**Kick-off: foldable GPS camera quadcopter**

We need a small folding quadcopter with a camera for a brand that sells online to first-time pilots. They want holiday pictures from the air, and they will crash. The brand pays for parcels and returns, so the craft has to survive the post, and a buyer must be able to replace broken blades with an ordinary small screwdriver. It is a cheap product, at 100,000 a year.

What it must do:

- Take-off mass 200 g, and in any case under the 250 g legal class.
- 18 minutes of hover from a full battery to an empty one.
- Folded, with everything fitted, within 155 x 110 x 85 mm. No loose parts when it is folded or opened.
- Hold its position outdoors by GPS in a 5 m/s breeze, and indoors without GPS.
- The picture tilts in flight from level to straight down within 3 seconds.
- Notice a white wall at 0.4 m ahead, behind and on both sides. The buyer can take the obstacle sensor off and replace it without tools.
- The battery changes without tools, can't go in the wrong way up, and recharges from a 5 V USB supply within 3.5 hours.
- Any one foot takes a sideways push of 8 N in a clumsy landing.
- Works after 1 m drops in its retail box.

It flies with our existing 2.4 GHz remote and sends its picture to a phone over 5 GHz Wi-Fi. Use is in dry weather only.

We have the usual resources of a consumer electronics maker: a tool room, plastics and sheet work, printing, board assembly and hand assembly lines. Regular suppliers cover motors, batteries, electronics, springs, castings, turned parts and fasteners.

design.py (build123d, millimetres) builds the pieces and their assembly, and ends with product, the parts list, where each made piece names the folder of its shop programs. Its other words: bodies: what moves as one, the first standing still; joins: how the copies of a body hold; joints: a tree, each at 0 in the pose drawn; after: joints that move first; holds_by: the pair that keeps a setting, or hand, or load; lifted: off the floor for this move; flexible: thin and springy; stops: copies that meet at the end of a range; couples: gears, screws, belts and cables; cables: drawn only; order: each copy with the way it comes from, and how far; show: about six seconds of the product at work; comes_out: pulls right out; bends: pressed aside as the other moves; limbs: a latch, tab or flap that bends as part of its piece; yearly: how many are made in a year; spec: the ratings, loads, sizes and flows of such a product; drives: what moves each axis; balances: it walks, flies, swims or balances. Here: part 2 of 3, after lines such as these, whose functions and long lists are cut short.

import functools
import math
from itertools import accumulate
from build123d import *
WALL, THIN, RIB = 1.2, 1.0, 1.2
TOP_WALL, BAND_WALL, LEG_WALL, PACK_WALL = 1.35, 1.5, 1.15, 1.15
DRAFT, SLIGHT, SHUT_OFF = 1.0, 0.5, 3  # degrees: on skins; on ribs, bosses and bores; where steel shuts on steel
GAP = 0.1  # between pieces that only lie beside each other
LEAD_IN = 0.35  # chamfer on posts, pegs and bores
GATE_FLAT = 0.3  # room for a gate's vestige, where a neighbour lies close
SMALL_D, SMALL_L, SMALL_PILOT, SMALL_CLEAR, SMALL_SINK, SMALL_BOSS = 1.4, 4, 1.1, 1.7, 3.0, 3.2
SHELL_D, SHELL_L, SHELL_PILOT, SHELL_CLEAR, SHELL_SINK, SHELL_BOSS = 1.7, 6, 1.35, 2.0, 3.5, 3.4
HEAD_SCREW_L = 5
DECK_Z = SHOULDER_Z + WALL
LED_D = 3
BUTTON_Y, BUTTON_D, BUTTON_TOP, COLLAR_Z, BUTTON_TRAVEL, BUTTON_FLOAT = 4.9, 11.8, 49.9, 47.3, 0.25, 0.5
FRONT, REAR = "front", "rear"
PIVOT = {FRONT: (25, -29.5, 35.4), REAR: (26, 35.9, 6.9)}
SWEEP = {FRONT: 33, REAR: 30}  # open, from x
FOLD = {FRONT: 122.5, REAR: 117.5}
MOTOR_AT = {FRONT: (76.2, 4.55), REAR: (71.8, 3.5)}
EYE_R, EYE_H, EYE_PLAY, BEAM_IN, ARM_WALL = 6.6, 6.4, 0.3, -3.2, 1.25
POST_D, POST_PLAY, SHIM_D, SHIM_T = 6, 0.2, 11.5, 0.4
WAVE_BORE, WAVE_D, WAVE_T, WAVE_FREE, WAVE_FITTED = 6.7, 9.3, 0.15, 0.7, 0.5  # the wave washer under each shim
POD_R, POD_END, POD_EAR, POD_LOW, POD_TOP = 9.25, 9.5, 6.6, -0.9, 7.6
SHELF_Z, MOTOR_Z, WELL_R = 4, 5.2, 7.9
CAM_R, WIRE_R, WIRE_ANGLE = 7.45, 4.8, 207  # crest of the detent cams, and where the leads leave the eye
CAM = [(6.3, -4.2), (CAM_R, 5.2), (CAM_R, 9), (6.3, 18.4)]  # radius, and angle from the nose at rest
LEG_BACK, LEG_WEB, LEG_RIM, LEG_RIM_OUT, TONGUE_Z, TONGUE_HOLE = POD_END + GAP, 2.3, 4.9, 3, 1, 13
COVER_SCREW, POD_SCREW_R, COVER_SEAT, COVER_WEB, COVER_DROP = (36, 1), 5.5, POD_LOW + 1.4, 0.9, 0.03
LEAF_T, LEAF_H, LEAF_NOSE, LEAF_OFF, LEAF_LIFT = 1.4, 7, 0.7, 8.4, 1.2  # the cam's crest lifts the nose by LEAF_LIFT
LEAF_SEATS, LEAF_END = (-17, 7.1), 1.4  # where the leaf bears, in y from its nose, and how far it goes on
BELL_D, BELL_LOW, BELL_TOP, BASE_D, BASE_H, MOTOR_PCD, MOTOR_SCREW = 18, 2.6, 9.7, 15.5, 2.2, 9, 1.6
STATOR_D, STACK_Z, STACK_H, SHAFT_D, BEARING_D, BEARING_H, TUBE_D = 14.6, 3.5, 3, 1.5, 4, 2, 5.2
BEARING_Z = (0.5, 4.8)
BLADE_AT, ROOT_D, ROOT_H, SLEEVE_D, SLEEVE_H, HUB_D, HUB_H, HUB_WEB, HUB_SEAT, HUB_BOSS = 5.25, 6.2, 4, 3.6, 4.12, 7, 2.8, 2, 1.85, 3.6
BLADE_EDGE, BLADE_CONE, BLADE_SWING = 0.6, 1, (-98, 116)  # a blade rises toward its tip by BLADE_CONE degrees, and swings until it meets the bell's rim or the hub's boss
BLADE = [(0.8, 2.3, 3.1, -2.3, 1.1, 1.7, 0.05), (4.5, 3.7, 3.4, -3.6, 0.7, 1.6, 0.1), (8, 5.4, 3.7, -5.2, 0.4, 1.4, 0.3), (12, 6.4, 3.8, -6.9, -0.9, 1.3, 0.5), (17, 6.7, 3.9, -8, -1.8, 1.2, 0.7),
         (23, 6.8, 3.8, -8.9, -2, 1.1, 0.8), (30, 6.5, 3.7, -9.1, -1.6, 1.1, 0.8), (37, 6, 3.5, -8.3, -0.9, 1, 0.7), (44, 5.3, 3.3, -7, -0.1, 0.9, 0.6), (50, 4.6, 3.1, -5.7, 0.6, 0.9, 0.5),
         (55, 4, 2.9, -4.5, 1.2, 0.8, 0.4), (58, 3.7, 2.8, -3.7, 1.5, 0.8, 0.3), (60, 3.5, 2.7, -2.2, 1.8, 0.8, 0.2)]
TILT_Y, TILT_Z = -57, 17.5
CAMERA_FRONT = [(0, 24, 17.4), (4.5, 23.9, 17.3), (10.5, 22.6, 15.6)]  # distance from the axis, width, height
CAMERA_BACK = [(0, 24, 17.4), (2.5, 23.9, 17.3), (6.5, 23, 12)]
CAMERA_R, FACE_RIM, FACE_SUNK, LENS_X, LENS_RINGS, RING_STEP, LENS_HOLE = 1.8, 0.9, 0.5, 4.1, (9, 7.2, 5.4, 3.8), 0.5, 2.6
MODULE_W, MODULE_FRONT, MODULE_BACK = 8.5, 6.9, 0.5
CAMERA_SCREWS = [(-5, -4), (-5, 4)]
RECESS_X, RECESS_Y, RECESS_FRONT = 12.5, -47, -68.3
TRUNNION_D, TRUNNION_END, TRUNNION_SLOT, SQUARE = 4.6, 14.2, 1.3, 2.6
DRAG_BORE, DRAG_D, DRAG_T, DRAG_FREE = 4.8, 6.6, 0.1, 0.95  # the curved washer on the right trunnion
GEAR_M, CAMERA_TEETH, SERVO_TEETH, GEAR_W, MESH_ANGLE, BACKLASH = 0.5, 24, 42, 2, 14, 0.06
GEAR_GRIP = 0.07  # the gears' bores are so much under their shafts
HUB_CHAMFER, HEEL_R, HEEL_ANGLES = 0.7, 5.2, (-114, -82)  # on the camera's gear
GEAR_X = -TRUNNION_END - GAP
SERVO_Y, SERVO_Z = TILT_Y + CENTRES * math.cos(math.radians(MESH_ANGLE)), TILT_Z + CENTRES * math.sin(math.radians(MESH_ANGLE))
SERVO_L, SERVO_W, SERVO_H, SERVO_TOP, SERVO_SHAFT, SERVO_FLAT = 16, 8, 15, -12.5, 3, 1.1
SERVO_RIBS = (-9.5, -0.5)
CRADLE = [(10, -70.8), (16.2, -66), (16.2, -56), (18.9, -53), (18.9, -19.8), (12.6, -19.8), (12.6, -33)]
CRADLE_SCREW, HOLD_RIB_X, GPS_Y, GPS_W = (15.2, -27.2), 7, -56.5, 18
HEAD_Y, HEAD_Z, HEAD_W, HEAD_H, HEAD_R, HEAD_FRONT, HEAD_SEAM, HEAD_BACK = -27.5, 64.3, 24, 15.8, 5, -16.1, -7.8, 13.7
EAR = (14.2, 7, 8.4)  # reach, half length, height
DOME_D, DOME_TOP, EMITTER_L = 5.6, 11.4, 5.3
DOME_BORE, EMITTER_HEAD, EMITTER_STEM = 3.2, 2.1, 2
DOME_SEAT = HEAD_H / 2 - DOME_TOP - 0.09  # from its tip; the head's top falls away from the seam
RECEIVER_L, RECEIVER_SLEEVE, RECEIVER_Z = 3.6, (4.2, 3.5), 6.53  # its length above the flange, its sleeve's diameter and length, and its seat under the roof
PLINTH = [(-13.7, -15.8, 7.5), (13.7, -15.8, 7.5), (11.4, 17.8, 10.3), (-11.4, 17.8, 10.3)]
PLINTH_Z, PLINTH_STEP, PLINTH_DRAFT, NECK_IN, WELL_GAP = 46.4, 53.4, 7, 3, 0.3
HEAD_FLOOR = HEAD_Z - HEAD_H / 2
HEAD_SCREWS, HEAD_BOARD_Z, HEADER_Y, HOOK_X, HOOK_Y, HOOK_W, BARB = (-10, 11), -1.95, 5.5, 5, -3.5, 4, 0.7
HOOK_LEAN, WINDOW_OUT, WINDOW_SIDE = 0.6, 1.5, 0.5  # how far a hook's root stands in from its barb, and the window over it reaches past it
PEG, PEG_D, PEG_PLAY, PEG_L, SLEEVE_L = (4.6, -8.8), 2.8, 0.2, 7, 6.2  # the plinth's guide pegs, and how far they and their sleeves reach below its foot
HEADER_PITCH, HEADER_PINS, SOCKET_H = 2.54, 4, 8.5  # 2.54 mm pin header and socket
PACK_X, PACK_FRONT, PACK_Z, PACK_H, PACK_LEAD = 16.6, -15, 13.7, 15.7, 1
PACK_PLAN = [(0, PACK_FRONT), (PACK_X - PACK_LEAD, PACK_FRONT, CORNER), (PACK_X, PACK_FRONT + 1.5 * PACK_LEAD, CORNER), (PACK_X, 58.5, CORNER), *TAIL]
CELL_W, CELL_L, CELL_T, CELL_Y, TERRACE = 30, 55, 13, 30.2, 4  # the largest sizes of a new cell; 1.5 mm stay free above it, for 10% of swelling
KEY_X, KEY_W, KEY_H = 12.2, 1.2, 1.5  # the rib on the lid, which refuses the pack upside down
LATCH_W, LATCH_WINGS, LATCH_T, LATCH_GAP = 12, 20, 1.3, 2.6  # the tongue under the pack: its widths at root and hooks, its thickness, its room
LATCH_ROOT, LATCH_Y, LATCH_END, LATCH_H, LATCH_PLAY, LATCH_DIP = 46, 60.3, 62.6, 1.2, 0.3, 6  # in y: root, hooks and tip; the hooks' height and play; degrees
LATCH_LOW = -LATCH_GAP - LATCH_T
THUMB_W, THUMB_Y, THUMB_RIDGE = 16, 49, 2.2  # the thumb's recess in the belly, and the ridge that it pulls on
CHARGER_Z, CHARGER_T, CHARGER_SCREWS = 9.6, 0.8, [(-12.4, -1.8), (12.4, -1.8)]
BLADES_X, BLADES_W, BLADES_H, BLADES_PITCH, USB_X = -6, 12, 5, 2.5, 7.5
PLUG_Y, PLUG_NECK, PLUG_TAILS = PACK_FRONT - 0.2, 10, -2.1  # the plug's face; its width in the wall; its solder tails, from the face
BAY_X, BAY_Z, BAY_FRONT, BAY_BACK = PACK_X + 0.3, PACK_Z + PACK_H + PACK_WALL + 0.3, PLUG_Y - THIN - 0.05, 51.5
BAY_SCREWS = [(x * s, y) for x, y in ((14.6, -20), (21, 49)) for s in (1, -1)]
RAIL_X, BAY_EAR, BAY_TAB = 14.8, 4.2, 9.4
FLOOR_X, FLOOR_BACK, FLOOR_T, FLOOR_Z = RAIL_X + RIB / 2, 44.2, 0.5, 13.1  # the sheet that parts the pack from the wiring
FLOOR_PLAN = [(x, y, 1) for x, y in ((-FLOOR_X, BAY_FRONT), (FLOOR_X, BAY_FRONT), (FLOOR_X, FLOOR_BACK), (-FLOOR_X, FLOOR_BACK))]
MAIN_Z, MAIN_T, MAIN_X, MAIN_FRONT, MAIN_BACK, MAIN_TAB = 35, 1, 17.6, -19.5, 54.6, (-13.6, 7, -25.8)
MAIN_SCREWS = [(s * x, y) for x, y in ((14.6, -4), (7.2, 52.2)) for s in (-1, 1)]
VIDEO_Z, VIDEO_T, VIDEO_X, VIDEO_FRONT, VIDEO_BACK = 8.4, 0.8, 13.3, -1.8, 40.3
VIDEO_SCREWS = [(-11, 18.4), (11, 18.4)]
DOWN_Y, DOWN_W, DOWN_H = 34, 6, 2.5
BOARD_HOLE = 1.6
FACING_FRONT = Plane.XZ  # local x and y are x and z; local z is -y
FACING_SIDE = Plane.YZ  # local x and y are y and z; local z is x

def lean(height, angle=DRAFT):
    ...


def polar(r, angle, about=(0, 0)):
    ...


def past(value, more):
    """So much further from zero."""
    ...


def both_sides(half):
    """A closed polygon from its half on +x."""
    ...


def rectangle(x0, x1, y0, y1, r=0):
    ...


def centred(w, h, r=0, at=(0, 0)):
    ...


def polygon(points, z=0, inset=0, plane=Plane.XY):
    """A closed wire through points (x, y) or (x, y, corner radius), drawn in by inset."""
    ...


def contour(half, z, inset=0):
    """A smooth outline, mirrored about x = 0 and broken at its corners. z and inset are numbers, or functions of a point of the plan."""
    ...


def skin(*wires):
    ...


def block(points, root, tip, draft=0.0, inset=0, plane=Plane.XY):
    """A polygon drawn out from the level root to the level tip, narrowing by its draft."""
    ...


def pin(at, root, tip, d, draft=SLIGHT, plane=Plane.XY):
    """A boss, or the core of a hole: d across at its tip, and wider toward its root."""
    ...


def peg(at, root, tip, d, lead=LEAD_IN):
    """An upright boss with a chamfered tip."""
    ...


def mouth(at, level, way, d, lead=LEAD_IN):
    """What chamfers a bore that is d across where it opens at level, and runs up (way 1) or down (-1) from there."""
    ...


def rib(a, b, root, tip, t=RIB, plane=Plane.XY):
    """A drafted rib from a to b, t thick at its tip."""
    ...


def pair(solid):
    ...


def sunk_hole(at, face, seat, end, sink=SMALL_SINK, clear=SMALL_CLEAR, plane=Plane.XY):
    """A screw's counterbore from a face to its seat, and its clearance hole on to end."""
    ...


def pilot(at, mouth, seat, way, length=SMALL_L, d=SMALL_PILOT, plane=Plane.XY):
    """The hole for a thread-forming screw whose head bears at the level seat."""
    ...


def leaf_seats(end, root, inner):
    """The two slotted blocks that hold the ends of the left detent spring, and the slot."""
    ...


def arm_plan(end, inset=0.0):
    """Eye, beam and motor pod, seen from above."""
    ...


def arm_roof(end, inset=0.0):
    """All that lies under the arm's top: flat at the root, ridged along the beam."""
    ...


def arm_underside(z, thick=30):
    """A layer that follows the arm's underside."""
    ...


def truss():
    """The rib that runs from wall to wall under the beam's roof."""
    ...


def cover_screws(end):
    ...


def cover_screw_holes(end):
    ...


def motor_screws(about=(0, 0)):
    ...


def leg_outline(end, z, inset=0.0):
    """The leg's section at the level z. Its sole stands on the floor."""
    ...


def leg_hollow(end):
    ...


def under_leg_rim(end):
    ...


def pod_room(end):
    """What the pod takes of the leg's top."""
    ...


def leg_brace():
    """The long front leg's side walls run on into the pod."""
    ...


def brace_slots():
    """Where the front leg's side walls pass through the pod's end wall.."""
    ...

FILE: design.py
def arm(end):
    """An open channel with the hinge eye at one end and the motor pod at the other."""
    u, v = MOTOR_AT[end]
    rest, bore = 180 - SWEEP[end], POST_D + POST_PLAY
    with BuildPart() as part:
        extrude(arm_plan(end).moved(Pos(0, 0, POD_LOW - 0.2)), 10, taper=SLIGHT)
        add(arm_roof(end).fuse(pin((u, v), 4, POD_TOP, BELL_D, DRAFT)) & arm_underside(0), mode=Mode.INTERSECT)
        # two detent cams: at each end of the fold the spring's nose has passed one, and presses the arm on its stop
        with BuildSketch():
            for start, way in ((rest, 1), (rest + FOLD[end], -1)):
                add(Face(polygon([polar(r, start + way * angle) for r, angle in CAM][::way])))
        extrude(amount=EYE_H, dir=(0, 0, 1), taper=SLIGHT)
        room = extrude(arm_plan(end, ARM_WALL).moved(Pos(0, 0, POD_LOW - 0.2)), 10, taper=SLIGHT, mode=Mode.PRIVATE) & arm_roof(end, ARM_WALL)
        add(room - pin((u, v), SHELF_Z, 12, 2 * POD_R), mode=Mode.SUBTRACT)
        add(truss() & arm_roof(end, ARM_WALL / 2))
        add(pin((0, 0), EYE_H - 0.5, 0, bore + 2 * THIN))
        add([pin(at, 7 if at == COVER_SCREW else SHELF_Z + 0.3, COVER_SEAT + COVER_WEB, SMALL_BOSS) for at in cover_screws(end)])
        add([pin((0, 0), -0.5, EYE_H + 0.5, bore - 2 * lean(EYE_H + 0.5, SLIGHT)), mouth((0, 0), 0, 1, bore, 0.3)], mode=Mode.SUBTRACT)
        with BuildSketch(Plane.XY.offset(EYE_H - ARM_WALL - 0.1)):  # the leads leave through the top of the eye
            with BuildLine(mode=Mode.PRIVATE):
                way = CenterArc((0, 0), WIRE_R, WIRE_ANGLE - 24, 48)
            SlotArc(way, 1.3)
        extrude(amount=2, dir=(0, 0, 1), mode=Mode.SUBTRACT)
        # the motor's well, with holes for its screws, its shaft and its leads
        add(pin((u, v), POD_TOP + 0.5, MOTOR_Z, 2 * WELL_R), mode=Mode.SUBTRACT)
        with BuildSketch(Plane.XY.offset(SHELF_Z - 0.1)):
            with Locations(*motor_screws((u, v))):
                Circle(MOTOR_SCREW / 2 + 0.1)
            with Locations((u, v)):
                Circle(2.1)
            with Locations((u - 6.1, v)):
                RectangleRounded(3, 3.4, 0.5)
        extrude(amount=2, mode=Mode.SUBTRACT)
        add([pilot(at, COVER_SEAT + COVER_WEB, COVER_SEAT, 1, SMALL_L + 0.3) for at in cover_screws(end)], mode=Mode.SUBTRACT)
        # the tongue that closes the hollow leg, and the notch under it
        with BuildSketch(Plane.XY.offset(TONGUE_Z)):
            add(Face(leg_outline(end, TONGUE_Z, LEG_WALL + GAP)).moved(Pos(0, 0, -TONGUE_Z)))
            with Locations((u, v)):
                Rectangle(2 * POD_END - ARM_WALL, 2 * POD_R, mode=Mode.SUBTRACT)
            with Locations((u + TONGUE_HOLE, v)):
                Circle(0.6, mode=Mode.SUBTRACT)
        extrude(amount=THIN, dir=(0, 0, 1))
        add(block(rectangle(u + POD_END - 2, u + POD_END + 1, v - 4.9, v + 4.9), POD_LOW - 1, POD_LOW + LEG_WALL + GAP), mode=Mode.SUBTRACT)
        if end == FRONT:
            add(brace_slots(), mode=Mode.SUBTRACT)
    return part.part


def arm_cover(end):
    """The strip that closes the channel from below, in one with the leg or foot, on which the pod stands."""
    u, v = MOTOR_AT[end]
    with BuildPart() as part:
        add(skin(leg_outline(end, -PIVOT[end][2]), leg_outline(end, LEG_RIM + 0.5)) & under_leg_rim(end))
        add(pod_room(end), mode=Mode.SUBTRACT)
        with BuildSketch(Plane.XY.offset(-2), mode=Mode.PRIVATE) as strip:
            add(arm_plan(end, ARM_WALL + GAP + 0.04))
            Rectangle(2 * (EYE_R - 0.2), 4 * EYE_R, mode=Mode.SUBTRACT)
        add(extrude(strip.sketch, 5, mode=Mode.PRIVATE) & arm_underside(-COVER_DROP, LEG_WALL))
        with BuildSketch(Plane.XZ.offset(-v)):  # the web between pod and leg
            with BuildLine():
                x, low = leg_outline(end, POD_LOW - LEG_WEB).bounding_box().min.X, POD_LOW - LEG_WEB
                Polyline((x - LEG_WEB, POD_LOW - COVER_DROP), (x - LEG_WEB, POD_LOW + 0.5), (x + 0.5, POD_LOW + 0.5), (x + 0.5, low), (x + 0.05, low))
                RadiusArc((x + 0.05, low), (x - LEG_WEB, POD_LOW - COVER_DROP), -1.2 * LEG_WEB)
            make_face()
        extrude(amount=5.2, both=True)
        if end == FRONT:
            add(leg_brace())
        add(leg_hollow(end), mode=Mode.SUBTRACT)
        add([pin(at, POD_LOW + THIN / 2, COVER_SEAT + COVER_WEB, SMALL_SINK + 1.9) for at in cover_screws(end)])
        add(cover_screw_holes(end), mode=Mode.SUBTRACT)
    return part.part


def mirrored(shape):
    with BuildPart() as part:
        add(shape)
        mirror(about=Plane.XZ, mode=Mode.REPLACE)
    return part.part


@functools.cache
def make_front_right_arm():
    return arm(FRONT)


def make_front_left_arm():
    return mirrored(make_front_right_arm())


@functools.cache
def make_rear_left_arm():
    return arm(REAR)


def make_rear_right_arm():
    return mirrored(make_rear_left_arm())


@functools.cache
def make_front_right_leg():
    return arm_cover(FRONT)


def make_front_left_leg():
    return mirrored(make_front_right_leg())


@functools.cache
def make_rear_left_foot():
    return arm_cover(REAR)


def make_rear_right_foot():
    return mirrored(make_rear_left_foot())


def make_detent_spring():
    """A leaf that bridges two seats, drawn free: its nose presses on a ramp of the eye's cam, and is bevelled at both ends to ride onto it. On the right it lies upside down.."""
    reach, bevel_at = LEAF_OFF - CAM_R + LEAF_LIFT, 1
    with BuildPart() as leaf:
        with BuildSketch(FACING_SIDE.offset(-LEAF_T / 2)) as strip:
            add(Face(polygon(rectangle(*(past(seat, LEAF_END) for seat in LEAF_SEATS), 0, LEAF_H))))
            chamfer(strip.vertices(), 0.5)
        extrude(amount=LEAF_T, dir=(1, 0, 0))
        with BuildSketch(mode=Mode.PRIVATE) as ridge:
            with Locations((reach / 2, 0)):
                SlotOverall(reach, 2 * LEAF_NOSE)
        ends = block([(0, 0), (reach - bevel_at, 0), (reach + 0.2, bevel_at + 0.2), (reach + 0.2, LEAF_H - bevel_at - 0.2), (reach - bevel_at, LEAF_H), (0, LEAF_H)], -2, 2, plane=FACING_FRONT)
        add(extrude(ridge.sketch, LEAF_H, dir=(0, 0, 1), mode=Mode.PRIVATE) & ends)
    return leaf.part


def wave_washer(bore, d, t, height, waves):
    """Drawn free, with its troughs on z = 0."""
    def section(k):
        frame = Plane.XZ.rotated((0, 0, 15 / waves * k))
        low = (height - t) * (1 - math.cos(math.radians(15 * k))) / 2
        return polygon(rectangle(bore / 2, d / 2, low, low + t), plane=frame)
    with BuildPart() as washer:
        add([Solid.make_loft([section(24 * n + k) for k in range(25)]) for n in range(waves)])
    return washer.part


def make_hinge_washer():
    return wave_washer(WAVE_BORE, WAVE_D, WAVE_T, WAVE_FREE, 3)


def make_tilt_washer():
    return wave_washer(DRAG_BORE, DRAG_D, DRAG_T, DRAG_FREE, 2)


def make_hinge_shim():
    with BuildPart() as shim:
        with BuildSketch():
            Circle(SHIM_D / 2)
            Circle(POST_D / 2 + 0.05, mode=Mode.SUBTRACT)
        extrude(amount=SHIM_T)
    return shim.part


# ---------------------------------------------------------------- motors and propellers
def make_motor_base():
    """The mounting face is z = 0; the leads leave toward -x."""
    with BuildPart() as base:
        Cylinder(BASE_D / 2, BASE_H, align=(Align.CENTER, Align.CENTER, Align.MIN))
        Cylinder(TUBE_D / 2, BEARING_Z[1] + BEARING_H, align=(Align.CENTER, Align.CENTER, Align.MIN))
        with Locations(*motor_screws()):
            Cylinder(MOTOR_SCREW / 2, 2 * BASE_H, mode=Mode.SUBTRACT)
        with Locations((-BASE_D / 2 + 1.5, 0)):
            Box(4.6, 3.4, 2 * BASE_H, mode=Mode.SUBTRACT)
        Cylinder(BEARING_D / 2 - 0.5, 30, mode=Mode.SUBTRACT)
        add([pin((0, 0), 0, BEARING_Z[0] + BEARING_H, BEARING_D, 0), pin((0, 0), BEARING_Z[1], 10, BEARING_D, 0)], mode=Mode.SUBTRACT)
    return base.part


def make_motor_stator():
    with BuildPart() as stator:
        with BuildSketch(Plane.XY.offset(STACK_Z)):
            Circle(STATOR_D / 2)
            Circle(STATOR_D / 2 - 0.6, mode=Mode.SUBTRACT)
            with PolarLocations(STATOR_D / 2, 9, start_angle=20):
                Rectangle(3, 1.1, mode=Mode.SUBTRACT)
            with PolarLocations(5, 9):
                Rectangle(3.8, 1.1)
            Circle(3.5)
            Circle(TUBE_D / 2, mode=Mode.SUBTRACT)
        extrude(amount=STACK_H)
    return stator.part


def make_motor_windings():
    with BuildPart() as windings:
        for k in range(9):
            with BuildSketch(Plane.YZ.rotated((0, 0, 40 * k)).offset(3.6)):
                with Locations((0, STACK_Z + STACK_H / 2)):
                    RectangleRounded(2.5, STACK_H + 1.3, 0.8)
                    Rectangle(1.1, STACK_H, mode=Mode.SUBTRACT)
            extrude(amount=2.9)
        with BuildSketch(Plane.XY.offset(STACK_Z - 0.75)):  # the wire that runs from coil to coil
            Circle(4.2)
            Circle(3.55, mode=Mode.SUBTRACT)
        extrude(amount=0.5)
    return windings.part


def make_motor_bearing():
    with BuildPart() as bearing:
        with BuildSketch():
            Circle(BEARING_D / 2)
            Circle(SHAFT_D / 2 + 0.01, mode=Mode.SUBTRACT)
        extrude(amount=BEARING_H)
        for z in (0, BEARING_H - 0.15):  # the shields
            with BuildSketch(Plane.XY.offset(z)):
                Circle(BEARING_D / 2 - 0.35)
                Circle(SHAFT_D / 2 + 0.35, mode=Mode.SUBTRACT)
            extrude(amount=0.15, mode=Mode.SUBTRACT)
    return bearing.part


def make_motor_bell():
    """Bell and shaft, with the clip under the lower bearing. The blade screws lie along x."""
    r, shaft, under = BELL_D / 2, SHAFT_D / 2, BELL_TOP - 2
    with BuildPart() as bell:
        with BuildSketch(Plane.XZ):
            with BuildLine():
                top, clip, seat = BELL_TOP + SLEEVE_H + 1.2, BEARING_Z[0] - 0.05, BEARING_Z[1] + BEARING_H + 0.05
                Polyline((0, -0.5), (shaft, -0.5), (shaft, clip - 0.3), (1.4, clip - 0.3), (1.4, clip), (shaft, clip), (shaft, seat), (1.1, seat), (1.6, under), (r - 0.6, under), (r - 0.6, BELL_LOW),
                         (r, BELL_LOW), (r, BELL_TOP - 1.4), (r - 0.2, BELL_TOP - 1.3), (r - 0.2, BELL_TOP - 0.6), (r - 0.8, BELL_TOP), (r - 1.05, BELL_TOP), (r - 1.2, BELL_TOP - 0.2), (r - 1.35, BELL_TOP),
                         (shaft, BELL_TOP), (shaft, top - 0.2), (shaft - 0.2, top), (0, top), close=True)
            make_face()
        revolve(axis=Axis.Z)
        with BuildSketch(Plane.XY.offset(under)):
            with Locations((BLADE_AT, 0), (-BLADE_AT, 0)):
                Circle(1)
            for angle in (55, 125, 235, 305):
                with Locations(Rot(0, 0, angle)):
                    for y, length in ((-1.35, 2.4), (0, 4.2), (1.35, 2.4)):
                        with Locations((7.5 - abs(y) / 8 - length / 2, y)):
                            SlotOverall(length, 0.75)
        extrude(amount=3, mode=Mode.SUBTRACT)
    return bell.part


def make_motor_magnets():
    outer = BELL_D / 2 - 0.6
    with BuildPart() as magnets:
        with BuildSketch(Plane.XY.offset(STACK_Z - 0.3)):
            Circle(outer)
            Circle(STATOR_D / 2 + 0.2, mode=Mode.SUBTRACT)
            with PolarLocations(outer - 0.7, 12):
                Rectangle(1, 0.5, mode=Mode.SUBTRACT)
        extrude(amount=STACK_H + 0.6)
    return magnets.part


def make_propeller_hub():
    """The feet of its two sleeves are z = 0."""
    spots = [(BLADE_AT, 0), (-BLADE_AT, 0)]
    with BuildPart() as hub:
        with BuildSketch(Plane.XY.offset(SLEEVE_H)):
            Rectangle(2 * BLADE_AT, HUB_D - 0.4)
        extrude(amount=HUB_WEB)
        add([pin(at, SLEEVE_H, SLEEVE_H + HUB_H, HUB_D) for at in spots])
        fillet(hub.edges().group_by(Axis.Z)[-1], 0.35)
        add([*(pin(at, SLEEVE_H, 0, SLEEVE_D - 0.04) for at in spots), pin((0, 0), SLEEVE_H, 2 * GAP, HUB_BOSS)])
        add([pin((0, 0), -1, SLEEVE_H + HUB_H, SHAFT_D + GAP, 0), mouth((0, 0), 2 * GAP, 1, SHAFT_D + GAP)], mode=Mode.SUBTRACT)
        add([sunk_hole(at, SLEEVE_H + HUB_H, SLEEVE_H + HUB_SEAT, -0.01, 5.1, 2.15) for at in spots], mode=Mode.SUBTRACT)
    return hub.part


def blade_sections():
    """For each section: its place along the blade, and its leading edge, middle and trailing edge on the camber line."""
    rise = lambda x: Vector(0, 0, lean(x, BLADE_CONE))
    return [(x, Vector(x, y0, z0) + rise(x), Vector(x, (y0 + y1) / 2, (z0 + z1) / 2 + camber) + rise(x), Vector(x, y1, z1) + rise(x), t) for x, y0, z0, y1, z1, t, camber in BLADE]

@functools.cache
def make_ccw_blade():
    """The underside of its root is z = 0, and it points along x."""
    sections = []
    for x, lead, middle, trail, t in blade_sections():
        edge, thick = Vector(0, 0, BLADE_EDGE / 2), Vector(0, 0, t / 2)
        sections.append(Wire([Edge.make_three_point_arc(lead + edge, middle + thick, trail + edge), Edge.make_line(trail + edge, trail - edge),
                              Edge.make_three_point_arc(trail - edge, middle - thick, lead - edge), Edge.make_line(lead - edge, lead + edge)]))
    with BuildPart() as blade:
        add(Solid.make_loft(sections))
        Cylinder(ROOT_D / 2, ROOT_H, align=(Align.CENTER, Align.CENTER, Align.MIN))
        Cylinder(SLEEVE_D / 2 + GAP, 3 * ROOT_H, mode=Mode.SUBTRACT)
        add(mouth((0, 0), ROOT_H, -1, SLEEVE_D + 2 * GAP, 0.3), mode=Mode.SUBTRACT)
    return blade.part


def make_cw_blade():
    return mirrored(make_ccw_blade())


def cross_screw(d, length, head, height, point=0.0):
    """A screw with a cross recess. It bears at z = 0."""
    with BuildPart() as screw:
        with BuildSketch(Plane.XZ):
            with BuildLine():
                tip = [(0.15, -length), (d / 2, point - length)] if point else [(d / 2 - 0.2, -length), (d / 2, 0.2 - length)]
                crown_r = head / 2 - 0.3 if head > 2.2 * d else 0.35 * head
                Polyline((0, -length), *tip, (d / 2, 0), (head / 2, 0), (head / 2, height - (head / 2 - crown_r)), (crown_r, height), (0, height), close=True)
            make_face()
        revolve(axis=Axis.Z)
        with BuildSketch(Plane.XY.offset(height)):
            Rectangle(1.5 * crown_r, 0.11 * head)
            Rectangle(0.11 * head, 1.5 * crown_r)
        extrude(amount=-0.55 * height, mode=Mode.SUBTRACT)
    return screw.part


def make_blade_screw():
    return cross_screw(2, 8, 4.9, 0.9)


def make_motor_screw():
    return cross_screw(MOTOR_SCREW, 3, 3.2, 1.3)


def make_small_screw():
    return cross_screw(SMALL_D, SMALL_L, 2.7, 1.16, 1.12)


def make_head_screw():
    return cross_screw(SMALL_D, HEAD_SCREW_L, 2.7, 1.16, 1.12)


def make_shell_screw():
    return cross_screw(SHELL_D, SHELL_L, 3.2, 1.41, 1.36)


# ---------------------------------------------------------------- camera and tilt drive
def camera_box(rows, way, inset=0.0):
    """One half of the camera's housing, from the plane of its axis. way: 1 the front, -1 the back."""
    levels = [-inset, rows[1][0], rows[2][0] - inset - (FACE_SUNK if inset and way > 0 else 0)]
    return skin(*(polygon(centred(w, h, CAMERA_R), way * level, inset, FACING_FRONT) for level, (_, w, h) in zip(levels, rows)))


def trunnion(side):
    """A journal. Both are part of the front half, and stand clear of the back."""
    x = CAMERA_FRONT[0][1] / 2
    root = pin((0, 0), side * (x - 0.5), side * (x + 0.5), TRUNNION_D, 0, FACING_SIDE) & block(centred(40, 20), 0, 10, plane=FACING_FRONT)
    return root.fuse(pin((0, 0), side * (x + GAP), side * TRUNNION_END, TRUNNION_D, 0, FACING_SIDE))


def trunnion_bore():
    """The camera's cable leaves through the left trunnion."""
    return pin((0, 0), 9.9, TRUNNION_END + 1, TRUNNION_SLOT, 0, FACING_SIDE)


def trunnion_gap():
    """Through this the cable is laid into the bore."""
    return block(rectangle(CAMERA_FRONT[0][1] / 2, TRUNNION_END + 1, -TRUNNION_SLOT / 2, TRUNNION_SLOT / 2), 0, -TRUNNION_D, plane=FACING_FRONT)


def make_camera_front():
    reach, width, height = CAMERA_FRONT[-1]
    panel = reach - FACE_SUNK
    with BuildPart() as front:
        add(camera_box(CAMERA_FRONT, 1))
        add(camera_box(CAMERA_FRONT, 1, WALL), mode=Mode.SUBTRACT)
        # the journals: a thrust shoulder on the left, a square for the gear on the right
        add([trunnion(1), trunnion(-1), pin((0, 0), CAMERA_FRONT[0][1] / 2 - 0.5, RECESS_X, DRAG_D, 0, FACING_SIDE) & block(centred(40, 20), 0, 10, plane=FACING_FRONT)])
        tip = GEAR_X - GEAR_W
        add([block(centred(SQUARE, SQUARE), 1 - TRUNNION_END, tip + 0.3, plane=FACING_SIDE), block(centred(SQUARE, SQUARE), tip + 0.3, tip, 45, plane=FACING_SIDE)])
        add([trunnion_bore(), trunnion_gap()], mode=Mode.SUBTRACT)
        with BuildSketch(FACING_FRONT.offset(reach)):
            RectangleRounded(width - 2 * FACE_RIM, height - 2 * FACE_RIM, CAMERA_R - FACE_RIM)
        extrude(amount=-FACE_SUNK, mode=Mode.SUBTRACT)
        # the stepped hood round the lens
        with BuildSketch(FACING_FRONT.offset(panel - WALL + 0.1)):
            with Locations((LENS_X, 0)):
                Circle(LENS_RINGS[0] / 2 + 1)
        extrude(amount=MODULE_FRONT - panel + WALL - 0.1, taper=52)
        add([pin((LENS_X, 0), reach, panel - (k + 1) * RING_STEP, d, 5, FACING_FRONT) for k, d in enumerate(LENS_RINGS)], mode=Mode.SUBTRACT)
        add(pin((LENS_X, 0), reach, MODULE_FRONT - 1, LENS_HOLE, 0, FACING_FRONT), mode=Mode.SUBTRACT)
        # ribs that centre the module, and the screw bosses
        half = MODULE_W / 2 + GAP / 2
        add([rib((LENS_X, s * (half + 0.05)), (LENS_X, s * height), panel - WALL + 0.2, 1, WALL, FACING_FRONT) & camera_box(CAMERA_FRONT, 1, WALL / 2) for s in (-1, 1)])
        add([rib((LENS_X + s * (half + 0.6), -3.5), (LENS_X + s * (half + 0.6), 3.5), panel - WALL + 0.2, 1.6, plane=FACING_FRONT) for s in (-1, 1)])
        add([pin(at, panel - WALL + 0.2, 0, SMALL_BOSS, plane=FACING_FRONT) for at in CAMERA_SCREWS])
        add([pilot(at, 0, -THIN, 1, plane=FACING_FRONT) for at in CAMERA_SCREWS], mode=Mode.SUBTRACT)
    return front.part


def camera_screw_holes():
    return [sunk_hole(at, -CAMERA_BACK[-1][0], -THIN, 0.01, plane=FACING_FRONT) for at in CAMERA_SCREWS]


def make_camera_back():
    inside = camera_box(CAMERA_BACK, -1, WALL / 2)
    with BuildPart() as back:
        add(camera_box(CAMERA_BACK, -1))
        add(camera_box(CAMERA_BACK, -1, WALL), mode=Mode.SUBTRACT)
        # four tongues find the inside of the front half
        _, width, height = CAMERA_BACK[0]
        for s in (-1, 1):
            for (x, z), (u, v) in (((-8.6, s * (height / 2 - WALL - GAP)), (0, s)), ((s * (width / 2 - WALL - GAP), -5.5 * s), (s, 0))):
                tongue = rib((x - 1.4 * u, z - 1.4 * v), (x, z), -CAMERA_BACK[-1][0], 1, plane=FACING_FRONT) & inside.fuse(block(centred(width, height), 0, 2, plane=FACING_FRONT))
                add([tongue, rib((x - u, z - v), (x + 0.7 * u, z + 0.7 * v), -CAMERA_BACK[-1][0], -GAP, 0.95, FACING_FRONT) & inside])
        add(trunnion_bore(), mode=Mode.SUBTRACT)
        add([pin(at, -7, 0, SMALL_SINK + 2, plane=FACING_FRONT) & inside for at in CAMERA_SCREWS])
        add([rib((LENS_X - 3, z), (LENS_X + 3, z), -CAMERA_BACK[-1][0] + WALL / 2, MODULE_BACK - 0.03, WALL, FACING_FRONT) for z in (-3, 3)])
        add(camera_screw_holes(), mode=Mode.SUBTRACT)
    return back.part


def make_front_camera():
    with BuildPart() as module:
        add(block(centred(MODULE_W, MODULE_W), MODULE_BACK, MODULE_BACK + 3.6, plane=FACING_FRONT))
        add([pin((0, 0), MODULE_BACK, MODULE_FRONT, 6.4, 0, FACING_FRONT), pin((0, 0), MODULE_BACK, MODULE_FRONT + 1, LENS_HOLE - 0.1, 0, FACING_FRONT)])
        add(pin((0, 0), MODULE_FRONT + 1.2, MODULE_FRONT + 0.75, 1.2, 35, FACING_FRONT), mode=Mode.SUBTRACT)
    return module.part


def make_down_camera():
    with BuildPart() as module:
        Box(DOWN_W, DOWN_W, DOWN_H, align=(Align.CENTER, Align.CENTER, Align.MIN))
        add(pin((0, 0), 0, -0.8, 4, 0))
        add(pin((0, 0), -1, -0.5, 1.2, 35), mode=Mode.SUBTRACT)
    return module.part


def sector(teeth, angles, hub):
    """A sector of involute teeth, 20 degrees pressure angle, with its teeth at the angles given."""
    pitch = GEAR_M * teeth / 2
    base, root, tip = pitch * math.cos(math.radians(20)), pitch - 1.25 * GEAR_M, pitch + GEAR_M
    involute = lambda r: math.tan(math.acos(min(base / r, 1))) - math.acos(min(base / r, 1))
    half = lambda r: math.degrees((math.pi * GEAR_M - BACKLASH * 2) / (4 * pitch) + involute(pitch) - involute(r))
    start = max(base, root + 0.1)
    with BuildSketch() as wheel:
        with BuildLine():
            last = (0, 0)
            for a in angles:
                flanks = [[polar(r, a + s * half(r)) for r in (root, start, (start + tip) / 2, tip)] for s in (-1, 1)]
                Polyline(last, *flanks[0][:2])
                ThreePointArc(*flanks[0][1:])
                Line(flanks[0][3], flanks[1][3])
                ThreePointArc(*flanks[1][1:])
                Line(*flanks[1][:2])
                last = flanks[1][0]
            Line(last, (0, 0))
        make_face()
        Circle(hub)
    return wheel.sketch


def make_camera_gear():
    """It lies in x and y as it does in the craft's y and z.."""
    step, hub = 360 / CAMERA_TEETH, 2.8
    with BuildPart() as gear:
        with BuildSketch():
            add(sector(CAMERA_TEETH, [MESH_ANGLE + (k + 0.5) * step for k in range(-7, 1)], hub))
            # the heel meets the cheek's front wall just above level, so that a finger can't turn the sectors out of mesh
            add(Face(polygon([(0, 0), *(polar(HEEL_R, angle) for angle in HEEL_ANGLES)])))
            split(bisect_by=Plane.YZ.offset(GATE_FLAT - hub))
            Rectangle(SQUARE - GEAR_GRIP, SQUARE - GEAR_GRIP, mode=Mode.SUBTRACT)
        extrude(amount=GEAR_W, dir=(0, 0, 1))
        # the hub's chamfer clears the corner of the cheek
        chamfer(gear.faces().sort_by(Axis.Z)[0].edges().filter_by(lambda edge: edge.geom_type == GeomType.CIRCLE and abs(edge.radius - hub) < 0.01), HUB_CHAMFER)
    return gear.part


def make_servo_gear():
    step = 360 / SERVO_TEETH
    with BuildPart() as gear:
        with BuildSketch():
            add(sector(SERVO_TEETH, [MESH_ANGLE + 180 + k * step for k in range(-1, 8)], 3))
            add(servo_shaft(GEAR_GRIP), mode=Mode.SUBTRACT)
        extrude(amount=GEAR_W, dir=(0, 0, 1))
        add(mouth((0, 0), GEAR_W, -1, SERVO_SHAFT - GEAR_GRIP, 0.3), mode=Mode.SUBTRACT)
    return gear.part


def servo_shaft(less=0.0):
    with BuildSketch() as section:
        Circle((SERVO_SHAFT - less) / 2)
        with Locations((SERVO_FLAT - less / 2 + 1, 0)):
            Rectangle(2, 4, mode=Mode.SUBTRACT)
    return section.sketch


def make_servo_case():
    """Its output's axis is x; the top of the case is x = 0."""
    with BuildPart() as case:
        add(block(rectangle(-SERVO_W / 2, SERVO_L - SERVO_W / 2, -SERVO_W / 2, SERVO_W / 2, 0.6), 0, SERVO_H, plane=FACING_SIDE))
        add(pin((0, 0), 0, -1.2, 5, 0, FACING_SIDE))
        add([pin((0, 0), -2, 3, SERVO_SHAFT + 0.06, 0, FACING_SIDE), pin((0, 0), 1, 2, SERVO_SHAFT + 1.6, 0, FACING_SIDE)], mode=Mode.SUBTRACT)
    return case.part


def make_servo_output():
    with BuildPart() as output:
        add([pin((0, 0), GEAR_X - SERVO_TOP, 2.9, SERVO_SHAFT, 0, FACING_SIDE), pin((0, 0), 1.05, 1.95, SERVO_SHAFT + 1.4, 0, FACING_SIDE)])
        with BuildSketch(FACING_SIDE.offset(GEAR_X - SERVO_TOP)):
            add(servo_shaft())
        extrude(amount=-GEAR_W)
        chamfer(output.faces().sort_by(Axis.X)[0].edges(), 0.2)
    return output.part


def make_cradle():
    """The plate over the camera: it closes the trunnion bearings, holds the servo down and carries GPS and front detents. Its underside is z = 0.."""
    with BuildPart() as cradle:
        with BuildSketch():
            add(Face(polygon(both_sides(CRADLE))))
            with Locations(CRADLE_SCREW, (-CRADLE_SCREW[0], CRADLE_SCREW[1])):
                Circle(SMALL_CLEAR / 2, mode=Mode.SUBTRACT)
        extrude(amount=WALL, dir=(0, 0, 1))
        drop = Pos(0, 0, -DECK_Z)
        key = block(centred(THIN, TRUNNION_D, at=(RECESS_X + 0.7, TILT_Y)), DECK_Z, TILT_Z + 1, SLIGHT, -lean(DECK_Z - TILT_Z - 1, SLIGHT))
        add(pair(drop * (key - pin((TILT_Y, TILT_Z), 0, 20, TRUNNION_D + 2 * GAP, 0, FACING_SIDE) - block(centred(50, 8, at=(0, TILT_Y)), TILT_Z, TILT_Z + 1.8))))
        add([rib((x, SERVO_Y - 2), (x, -34), 0, SERVO_Z + SERVO_W / 2 + 0.03 - DECK_Z) for x in SERVO_RIBS])
        seats, slot = leaf_seats(FRONT, DECK_Z + WALL, PIVOT[FRONT][0] - LEAF_OFF - 2.3)
        add([part for seat in seats for part in pair(drop * seat)])
        add(pair(drop * slot), mode=Mode.SUBTRACT)
        with BuildSketch(Plane.XY.offset(WALL)):  # the frame for the GPS module, open to the rear
            with Locations((0, GPS_Y)):
                Rectangle(GPS_W + 0.3 + 2 * RIB, GPS_W + 0.3 + 2 * RIB)
                Rectangle(GPS_W + 0.3, GPS_W + 0.3, mode=Mode.SUBTRACT)
                with Locations((0, GPS_W / 2)):
                    Rectangle(8, 4, mode=Mode.SUBTRACT)
        extrude(amount=2.5)
    return cradle.part


def make_gps_module():
    """Shield, board and ceramic patch."""
    with BuildPart() as gps:
        add([block(centred(GPS_W - 3, GPS_W - 3), 0, 1.8), block(centred(GPS_W, GPS_W, 0.5), 1.8, 2.6), block(centred(15, 15, 1.5), 2.6, 6.6), pin((0, 1), 6.6, 6.9, 1.6, 20)])
    return gps.part


# ---------------------------------------------------------------- obstacle head
def head_section(y, inset=0.0):
    """The head's outline across y; it is widest at the seam."""
    less = lean(abs(y - HEAD_SEAM), DRAFT)
    return polygon(centred(HEAD_W, HEAD_H, HEAD_R), -y, inset + less, FACING_FRONT)


def head_tube(end, inset=0.0):
    way = math.copysign(1, end)
    return skin(head_section(HEAD_SEAM - way * inset, inset), head_section(end - way * (inset + (FACE_SUNK if inset and way < 0 else 0)), inset))


def head_pad(y0, y1):
    """The pad on the head's floor that takes a screw and carries the board."""
    return block(rectangle(-1.7, 1.7, -HEAD_H / 2 + 0.8, HEAD_BOARD_Z), -y0, -y1, SLIGHT, 0, FACING_FRONT)


def head_pilot(y):
    return pilot((0, y), -HEAD_H / 2, -HEAD_H / 2 - WALL, 1, HEAD_SCREW_L)


def plug_slot():
    half = HEADER_PITCH * HEADER_PINS / 2 + 0.3
    return block([(-half - 0.8, HEAD_SEAM - 1), (half + 0.8, HEAD_SEAM - 1), (half, HEADER_Y + 1.5), (-half, HEADER_Y + 1.5)], -HEAD_H / 2 - 1.5, -HEAD_H / 2 + 2)


def emitter_seat(name):
    """The stepped hole in which a lens stops on its shoulder."""
    seat = pin((0, 0), 0, -EMITTER_HEAD, LED_D + 0.05, 0).fuse(pin((0, 0), 0, -EMITTER_L - 0.6, EMITTER_STEM + 0.1, 0))
    return EMITTERS[name] * seat


def board_ribs(root, tip):
    """They lie over the board's edges."""
    level = HEAD_BOARD_Z + HEAD_BOARD_T + GAP + RIB / 2
    return pair(rib((9.3, level), (11.3, level), -root, -tip, plane=FACING_FRONT))


def make_head_shell():
    reach, half, height = EAR
    with BuildPart() as shell:
        add(head_tube(HEAD_BACK))
        with BuildSketch(Plane.XY.offset(-height / 2)):  # the ears
            with BuildLine():
                FilletPolyline((10, -half - 0.3), (reach - 1.5, -half), (reach, 3 - half), (reach, half - 3), (reach - 1.5, half), (10, half + 0.3), radius=1.2)
                Line((10, half + 0.3), (10, -half - 0.3))
            make_face()
            mirror(about=Plane.YZ)
        extrude(amount=height)
        add(block(centred(2 * reach + 0.2, HEAD_H + 7, 8), -HEAD_BACK - 1, -HEAD_SEAM + 1, plane=FACING_FRONT), mode=Mode.INTERSECT)
        add(head_tube(HEAD_BACK, WALL), mode=Mode.SUBTRACT)
        # inside: the screw pad, ribs over the board, and the slot for its plug
        add(head_pad(HEAD_BACK - 0.5, HEAD_SCREWS[1] - 2.2))
        add(board_ribs(HEAD_BACK - 0.5, 4))
        add(plug_slot(), mode=Mode.SUBTRACT)
        add([*map(emitter_seat, ("rear", "left", "right")), pin((0, 0), HEAD_H, HEAD_H / 2 - 2, LED_D + 0.05, 0), head_pilot(HEAD_SCREWS[1])], mode=Mode.SUBTRACT)
    return shell.part


def make_head_face():
    with BuildPart() as face:
        add(head_tube(HEAD_FRONT))
        add(head_tube(HEAD_FRONT, WALL), mode=Mode.SUBTRACT)
        add(skin(head_section(HEAD_FRONT - 1, FACE_RIM), head_section(HEAD_FRONT + FACE_SUNK, THIN)), mode=Mode.SUBTRACT)
        add([head_pad(HEAD_FRONT + 1.2, HEAD_SEAM), *board_ribs(HEAD_FRONT + 1.2, HEAD_SEAM - 1)])
        # two tongues that go into the shell
        top = HEAD_H / 2 - WALL - 0.1
        add(pair(rib((5.5, top - 2.4), (5.5, top - 0.1), -HEAD_FRONT - 1.2, -HEAD_SEAM - 2, plane=FACING_FRONT)))
        add(pair(rib((5.5, top - 1), (5.5, top + 0.6), -HEAD_FRONT - 1.2, -HEAD_SEAM + 0.1, 0.95, FACING_FRONT)))
        add([emitter_seat("front"), head_pilot(HEAD_SCREWS[0])], mode=Mode.SUBTRACT)
    return face.part


def plinth_body(inset=0.0):
    """The skirt and the neck. The foot of the skirt is z = 0."""
    step, top = PLINTH_STEP - PLINTH_Z, HEAD_FLOOR - PLINTH_Z
    return block(PLINTH, -inset, step - inset, PLINTH_DRAFT, inset - lean(inset, PLINTH_DRAFT)).fuse(block(PLINTH, step - 3, top - inset, DRAFT, NECK_IN + inset))


def hook_windows():
    """Through these the mould forms the hooks' barbs."""
    return pair(block(rectangle(HOOK_X + WALL - HOOK_LEAN, HOOK_X + WALL + WINDOW_OUT, HOOK_Y - HOOK_W / 2 - WINDOW_SIDE, HOOK_Y + HOOK_W / 2 + WINDOW_SIDE), HEAD_FLOOR - PLINTH_Z + 1, HEAD_FLOOR - PLINTH_Z - WALL - 1))


def make_head_plinth():
    top, catch = HEAD_FLOOR - PLINTH_Z, -WALL - 0.05
    with BuildPart() as plinth:
        add(plinth_body())
        add(plinth_body(WALL), mode=Mode.SUBTRACT)
        add(block(rectangle(-20, 20, -30, PLINTH[-1][1] - GATE_FLAT), 0, 2 * top, DRAFT), mode=Mode.INTERSECT)
        # small pads under the head, which narrows toward both ends, with the screws' holes
        add([pin((0, y), top - 0.5, top + lean(abs(y - HEAD_SEAM)) - 0.03, 3) for y in HEAD_SCREWS])
        with BuildSketch(Plane.XY.offset(top + 1)):
            with Locations(*[(0, y) for y in HEAD_SCREWS]):
                Circle(SMALL_CLEAR / 2)
            with Locations((0, HEADER_Y)):
                Rectangle(HEADER_PITCH * HEADER_PINS + 0.4, 2.9)
        extrude(amount=-WALL - 2, mode=Mode.SUBTRACT)
        add(hook_windows(), mode=Mode.SUBTRACT)
        # two long pegs take what pushes the head aside
        add(pair(peg(PEG, top - 0.5, -PEG_L, PEG_D, 0.6)))
        # two hooks snap through the floor of the well, and pull out again over their sloped backs with about 15 N
        x = HOOK_X + WALL
        hook = [(HOOK_X - HOOK_LEAN - 0.2, top - 0.5), (x - HOOK_LEAN, top - 0.5), (x, catch + 0.1), (x + BARB, catch - 0.42), (x + BARB, catch - 0.72), (x - 0.1, catch - 2.4), (HOOK_X, catch - 2.4)]
        add(pair(block(hook, -HOOK_Y - HOOK_W / 2, -HOOK_Y + HOOK_W / 2, plane=FACING_FRONT) & block(centred(30, HOOK_W - 0.02, at=(0, HOOK_Y)), top, -5, SLIGHT)))
    return plinth.part


def domed(d, length):
    """A round nose. Its tip is z = 0, and it reaches down."""
    with BuildPart() as dome:
        Cylinder(d / 2, length, align=(Align.CENTER, Align.CENTER, Align.MAX))
        fillet(dome.edges().sort_by(Axis.Z)[-1], d / 2 - 0.01)
    return dome.part


def make_emitter_lens():
    """Its stem takes the light of a side-looking diode on the board. Its tip is z = 0."""
    with BuildPart() as lens:
        add(domed(LED_D, EMITTER_HEAD))
        add(peg((0, 0), -EMITTER_HEAD, -EMITTER_L, EMITTER_STEM, 0.3))
    return lens.part


def make_receiver_dome():
    """The window over the receiver, which centres it. Its tip is z = 0."""
    with BuildPart() as dome:
        add(domed(DOME_D, -DOME_SEAT))
        add(domed(DOME_BORE, 6).moved(Pos(0, 0, -THIN)), mode=Mode.SUBTRACT)
    return dome.part


def make_receiver():
    """It stands in the dome, above the black roof."""
    d, length = RECEIVER_SLEEVE
    with BuildPart() as receiver:
        add(domed(LED_D, RECEIVER_L).moved(Pos(0, 0, RECEIVER_L)))
        add(pin((0, 0), 0, -length, d, 0))
    return receiver.part


def make_headlight():
    """A 3 mm lamp; the front of its flange is z = 0."""
    with BuildPart() as lamp:
        add(domed(LED_D, 4.2).moved(Pos(0, 0, 4.2)))
        add(pin((0, 0), 0, -1, 3.8, 0))
    return lamp.part


def header_spots():
    return [((k - (HEADER_PINS - 1) / 2) * HEADER_PITCH, 0) for k in range(HEADER_PINS)]


def make_head_plug():
    """A stacking header, 2.54 mm pitch. It hangs from the board at z = 0."""
    low = PLINTH_Z - 0.6 - HEAD_Z - HEAD_BOARD_Z
    with BuildPart() as plug:
        add(block(centred(HEADER_PITCH * HEADER_PINS, 2.5), 0, low))
        add([block(centred(0.64, 0.64, at=at), 1.6, low - 6) for at in header_spots()])
    return plug.part


def make_head_socket():
    with BuildPart() as socket:
        add(block(centred(HEADER_PITCH * HEADER_PINS + 0.4, 2.5), 0, SOCKET_H))
        add([block(centred(0.66, 0.66, at=at), SOCKET_H, 2) for at in header_spots()], mode=Mode.SUBTRACT)
        add([block(centred(0.6, 0.3, at=at), 0, -2.2) for at in header_spots()])
    return socket.part


# ---------------------------------------------------------------- battery and bay
def pack_body(inset=0.0, top=PACK_H):
    return skin(contour(PACK_PLAN, inset, inset + lean(PACK_H - inset, SLIGHT)), contour(PACK_PLAN, top, inset + lean(PACK_H - top, SLIGHT)))


def pack_notch():
    """For the connectors at the front."""
    return block(rectangle(-12.75, 12.75, PACK_FRONT - 1, PACK_FRONT + 2), PACK_H + 1, CHARGER_Z + CHARGER_T, SHUT_OFF, -0.5)


def latch_room(end=LATCH_END + 1):
    """Between the pack's floor and its latch. It widens toward the tail."""
    rise = lean(end - LATCH_ROOT, SLIGHT)
    return block([(LATCH_ROOT, 0, 0.5), (end, rise), (end, -LATCH_GAP - rise), (LATCH_ROOT, -LATCH_GAP, 0.5)], -LATCH_WINGS / 2 - 1, LATCH_WINGS / 2 + 1, plane=FACING_SIDE)


def make_battery_case():
    """A box round the cell, open on top, with the latch outside it. Its underside is z = 0."""
    with BuildPart() as case:
        add(pack_body())
        add(pack_body(PACK_WALL, PACK_H + 1), mode=Mode.SUBTRACT)
        add([pack_notch(), block([(PACK_FRONT - 1, -1), (PACK_FRONT + PACK_LEAD + 1, -1), (PACK_FRONT - 1, PACK_LEAD + 1)], -20, 20, plane=FACING_SIDE)], mode=Mode.SUBTRACT)
        add([pin(at, THIN / 2, CHARGER_Z, SMALL_BOSS) for at in CHARGER_SCREWS])
        add([rib((x, PACK_FRONT + 0.9), (x, PACK_FRONT + 2.6), THIN * 0.8, CHARGER_Z) for x in (-12, 1.8, 12)])
        # a wall parts the charger from the cell; the leads pass through its notch
        y = CELL_Y - CELL_L / 2 - 0.8
        add(rib((-PACK_X + 0.6, y), (PACK_X - 0.6, y), THIN / 2, PACK_H - 1.5, THIN))
        add(block(rectangle(-10, 2.5, y - 1, y + 1), PACK_H, CHARGER_Z - 1, SLIGHT), mode=Mode.SUBTRACT)
        add([pilot(at, CHARGER_Z, CHARGER_Z + CHARGER_T, -1) for at in CHARGER_SCREWS], mode=Mode.SUBTRACT)
        # the latch: a tongue with a hook on each wing. The thumb presses it up from below, and draws the pack by the ridge at its tip
        wings = LATCH_Y - 4
        add(block(both_sides([(LATCH_W / 2, LATCH_ROOT - WALL), (LATCH_W / 2, wings - 3), (LATCH_WINGS / 2, wings), (LATCH_WINGS / 2, LATCH_END - 0.6), (LATCH_W / 2, LATCH_END)]), 0, LATCH_LOW, SLIGHT))
        add(latch_room(), mode=Mode.SUBTRACT)
        hook = [(LATCH_Y - 3.4, LATCH_LOW + 0.3), (LATCH_Y - 3.4, LATCH_LOW), (LATCH_Y - 0.5, LATCH_LOW - LATCH_H), (LATCH_Y, LATCH_LOW - LATCH_H), (LATCH_Y, LATCH_LOW + 0.3)]
        add(pair(block(hook, THUMB_W / 2 - 0.2, LATCH_WINGS / 2 - GAP, plane=FACING_SIDE)))
        add(block(rectangle(-LATCH_W / 2, LATCH_W / 2, LATCH_END - GAP - WALL, LATCH_END - GAP), LATCH_LOW, LATCH_LOW - THUMB_RIDGE))
    return case.part


def make_battery_lid():
    """Its underside is z = 0."""
    low = CHARGER_Z + CHARGER_T - PACK_H
    with BuildPart() as lid:
        add(skin(contour(PACK_PLAN, 0), contour(PACK_PLAN, PACK_WALL, 0.02)))
        chamfer(lid.faces().sort_by(Axis.Z)[-1].edges().sort_by(Axis.Y)[0], LEAD_IN)
        add(block(rectangle(KEY_X - KEY_W / 2, KEY_X + KEY_W / 2, PACK_FRONT + 2, 60.2), PACK_WALL, PACK_WALL + KEY_H))
        # ribs that find the case's walls for welding, ahead of the cell and behind it
        x = PACK_X - PACK_WALL - 0.7
        add([*pair(rib((x, PACK_FRONT + 3), (x, 0.5), 0, -1.2)), rib((-5, 61), (5, 61), 0, -1.2)])
        # the apron that closes the front above the USB socket
        y = PACK_FRONT + GAP + WALL / 2
        add(rib((BLADES_X + BLADES_W / 2 + GAP, y), (12.5, y), 0, low + 3.1))
    return lid.part


def make_cell():
    """The pouch, with its protection module taped on the terrace at its front end."""
    with BuildPart() as cell:
        with BuildSketch(FACING_FRONT.offset(-CELL_L / 2)):
            RectangleRounded(CELL_W, CELL_T, 1.5, align=(Align.CENTER, Align.MIN))
        extrude(amount=CELL_L - TERRACE)
        add(block(rectangle(2 - CELL_W / 2, CELL_W / 2 - 2, 1, CELL_T - 2, 1), CELL_L / 2 - TERRACE, CELL_L / 2, plane=FACING_FRONT))
    return cell.part


def blade_spots():
    return [(k - 1.5) * BLADES_PITCH for k in range(4)]


def make_battery_socket():
    """Four-pole blade socket, 2.5 mm pitch. It stands on z = 0 with its mouth at y = 0."""
    with BuildPart() as socket:
        add(block(rectangle(-BLADES_W / 2, BLADES_W / 2, 0, 6), 0, BLADES_H))
        add([block(rectangle(x - 0.26, x + 0.26, -1, 5), 0.8, BLADES_H - 0.8) for x in blade_spots()], mode=Mode.SUBTRACT)
    return socket.part


def make_battery_plug():
    """Right-angle blade plug, 2.5 mm pitch. It hangs from the main board by its tails; its blades point along y, and a groove in each side takes the bay's end wall."""
    top = MAIN_Z - CHARGER_TOP
    with BuildPart() as plug:
        with BuildSketch():
            Rectangle(BLADES_W, 4, align=(Align.CENTER, Align.MAX))
            with Locations(*[(s * BLADES_W / 2, -THIN) for s in (-1, 1)]):
                Rectangle(BLADES_W - PLUG_NECK, WALL + 0.2, align=(Align.CENTER, Align.MAX), mode=Mode.SUBTRACT)
        extrude(amount=top)
        chamfer(plug.faces().sort_by(Axis.Z)[0].edges(), 0.3)
        add([block([(-0.5, 1), (4.2, 1), (4.8, 1.5), (4.8, BLADES_H - 1.5), (4.2, BLADES_H - 1), (-0.5, BLADES_H - 1)], x - 0.25, x + 0.25, plane=FACING_SIDE) for x in blade_spots()])
        add([block(centred(0.5, 1.1, at=(x, PLUG_TAILS)), top, top + MAIN_T + 0.8) for x in blade_spots()])
    return plug.part


def bay_tunnel(inset=0.0):
    """The bay's outside, or with inset its inside, with the channel for the pack's key. Its foot is z = 0."""
    height, back = BAY_Z + WALL - PACK_Z, BAY_BACK + 10 * bool(inset)
    tunnel = block(rectangle(-BAY_X - WALL, BAY_X + WALL, BAY_FRONT - WALL, back), -inset, height - inset, SLIGHT, inset - lean(height - WALL + inset, SLIGHT))
    half = KEY_W / 2 + 0.4 + WALL
    return tunnel.fuse(block(rectangle(KEY_X - half, KEY_X + half, BAY_FRONT, back - 0.1), height - WALL / 2 - inset, height + KEY_H - inset, 0, inset))


def bay_end():
    """All that lies ahead of the bay's open end, which leans."""
    return block(rectangle(-30, 30, -40, BAY_BACK), 0, 30, SHUT_OFF)


def bay_notch():
    """The plug comes down through the roof, and into a slot in the end wall."""
    top, half = BAY_Z + WALL + 1 - PACK_Z, PLUG_NECK / 2 + 0.2
    slot = block(rectangle(BLADES_X - half, BLADES_X + half, BAY_FRONT - 3, BAY_FRONT + 0.5), top, CHARGER_Z + CHARGER_T - GAP, SLIGHT)
    return slot.fuse(block(rectangle(BLADES_X - BLADES_W / 2 - 0.3, BLADES_X + BLADES_W / 2 + 0.3, BAY_FRONT, PLUG_Y + 5.3), top, BAY_Z - PACK_Z - 0.5))

def make_battery_bay():
    """An open-bottomed tunnel that guides the battery, holds its plug and carries the main board. Its foot is z = 0."""
    roof, post = BAY_Z - PACK_Z, MAIN_Z - PACK_Z
    with BuildPart() as bay:
        add(bay_tunnel() & bay_end())
        add(block(rectangle(-BAY_TAB, BAY_TAB, BAY_BACK - 2, MAIN_BACK), roof, roof + WALL))
        for x, y in BAY_SCREWS:
            toward = (x, BAY_FRONT - 0.6) if y < 0 else (math.copysign(BAY_X + 0.6, x), y)
            with BuildSketch():
                SlotCenterPoint(((x + toward[0]) / 2, (y + toward[1]) / 2), (x, y), BAY_EAR)
                with Locations((x, y)):
                    Circle(SMALL_CLEAR / 2, mode=Mode.SUBTRACT)
            extrude(amount=WALL)
        add([pin(at, roof + WALL / 2, post, SMALL_BOSS, DRAFT) for at in MAIN_SCREWS])
        # ribs back the board under the power switch, and behind each motor's leads
        add([rib((-x, y), (x, y), roof + WALL, post) for x, y in ((9, BUTTON_Y), *((BAY_X, MOTOR_PADS[end, 1][-1][1] + 3) for end in PIVOT))])
        add([bay_tunnel(WALL), bay_notch()], mode=Mode.SUBTRACT)
        add(pair(rib((14.4, BAY_FRONT - 0.6), (14.4, PACK_FRONT - GAP), roof + WALL / 2, 0.5, THIN)))  # the pack stops on these
        add([pilot(at, post, post + MAIN_T, -1) for at in MAIN_SCREWS], mode=Mode.SUBTRACT)
    return bay.part


def make_bay_floor():
    """It is stuck on the rails, over the video board and its leads. Its underside is z = 0."""
    with BuildPart() as floor:
        with BuildSketch():
            add(Face(polygon(FLOOR_PLAN)))
        extrude(amount=FLOOR_T, dir=(0, 0, 1))
    return floor.part


# ---------------------------------------------------------------- boards
MAIN_PLAN = [(MAIN_TAB[1], MAIN_TAB[2], 1), (MAIN_TAB[1], MAIN_FRONT, 1), (MAIN_X, MAIN_FRONT, 1), (MAIN_X, MAIN_BACK, 4),
             (-MAIN_X, MAIN_BACK, 4), (-MAIN_X, MAIN_FRONT, 1), (MAIN_TAB[0], MAIN_FRONT, 1), (MAIN_TAB[0], MAIN_TAB[2], 1)]
VIDEO_PLAN = rectangle(-VIDEO_X, VIDEO_X, VIDEO_FRONT, VIDEO_BACK, 1)
HEAD_BOARD_PLAN, HEAD_BOARD_T = rectangle(-9.9, 9.9, -13.6, 12.2, 1), 0.8
CHARGER_PLAN = rectangle(-14.9, 14.9, PACK_FRONT + 1.4, 0.8, 1)
# Plated holes for pins and wires: place and drill
MOTOR_PITCH, LEAD_RISE = 2.5, 8.1  # the motors' leads are soldered in, and stand up in a loop that is their slack for the fold
MOTOR_PADS = {(end, side): [(side * 15, y + MOTOR_PITCH * k) for k in (-1, 0, 1)] for end, y in ((FRONT, 19), (REAR, 37.9)) for side in (1, -1)}
SUPPLY_PADS = [(BLADES_X + x, PLUG_Y + PLUG_TAILS) for x in blade_spots()]  # two for plus, two for minus
RECEIVER_PADS = [(1.5 * k, 1) for k in (-1, 0, 1)]  # minus, plus and output
MOTOR_DRILL, TAIL_DRILL, SUPPLY_DRILL, PIN_DRILL, WIRE_DRILL = 0.95, 1.4, 1.5, 1, 0.6
# Keyed plugs and solder pads
MAIN_PLUGS = {"gps": (8.5, -16), "left lamp": (12.6, -10.2), "right lamp": (-13.6, -10.2), "servo": (-9.6, -22.4), "video": (4.4, -10.2), "aerial": (-14.3, 9.6)}
VIDEO_PLUGS = {"link": (-6.2, 1.6), "front camera": (1.75, 2.2), "down camera": (0, 26.4), "aerial": (8, 24)}  # the aerial's socket is on the radio module
RADIO_H = 3.3
CELL_PADS, PROBE_PAD = [(-8.2, -2.6), (-4.2, -2.6)], (-0.9, -0.7)  # plus and minus; thermistor


def bare_board(plan, thickness, holes):
    with BuildPart() as board:
        with BuildSketch():
            add(Face(polygon(plan)))
            for spots, d in holes:
                with Locations(*spots):
                    Circle(d / 2, mode=Mode.SUBTRACT)
        extrude(amount=thickness, dir=(0, 0, 1))
    return board.part


def make_main_board():
    return bare_board(MAIN_PLAN, MAIN_T, [(MAIN_SCREWS, BOARD_HOLE), ([(x, HEAD_Y + HEADER_Y) for x, _ in header_spots()], PIN_DRILL),
                                          ([at for pads in MOTOR_PADS.values() for at in pads], MOTOR_DRILL), (SUPPLY_PADS, TAIL_DRILL)])


def make_video_board():
    return bare_board(VIDEO_PLAN, VIDEO_T, [(VIDEO_SCREWS, BOARD_HOLE)])
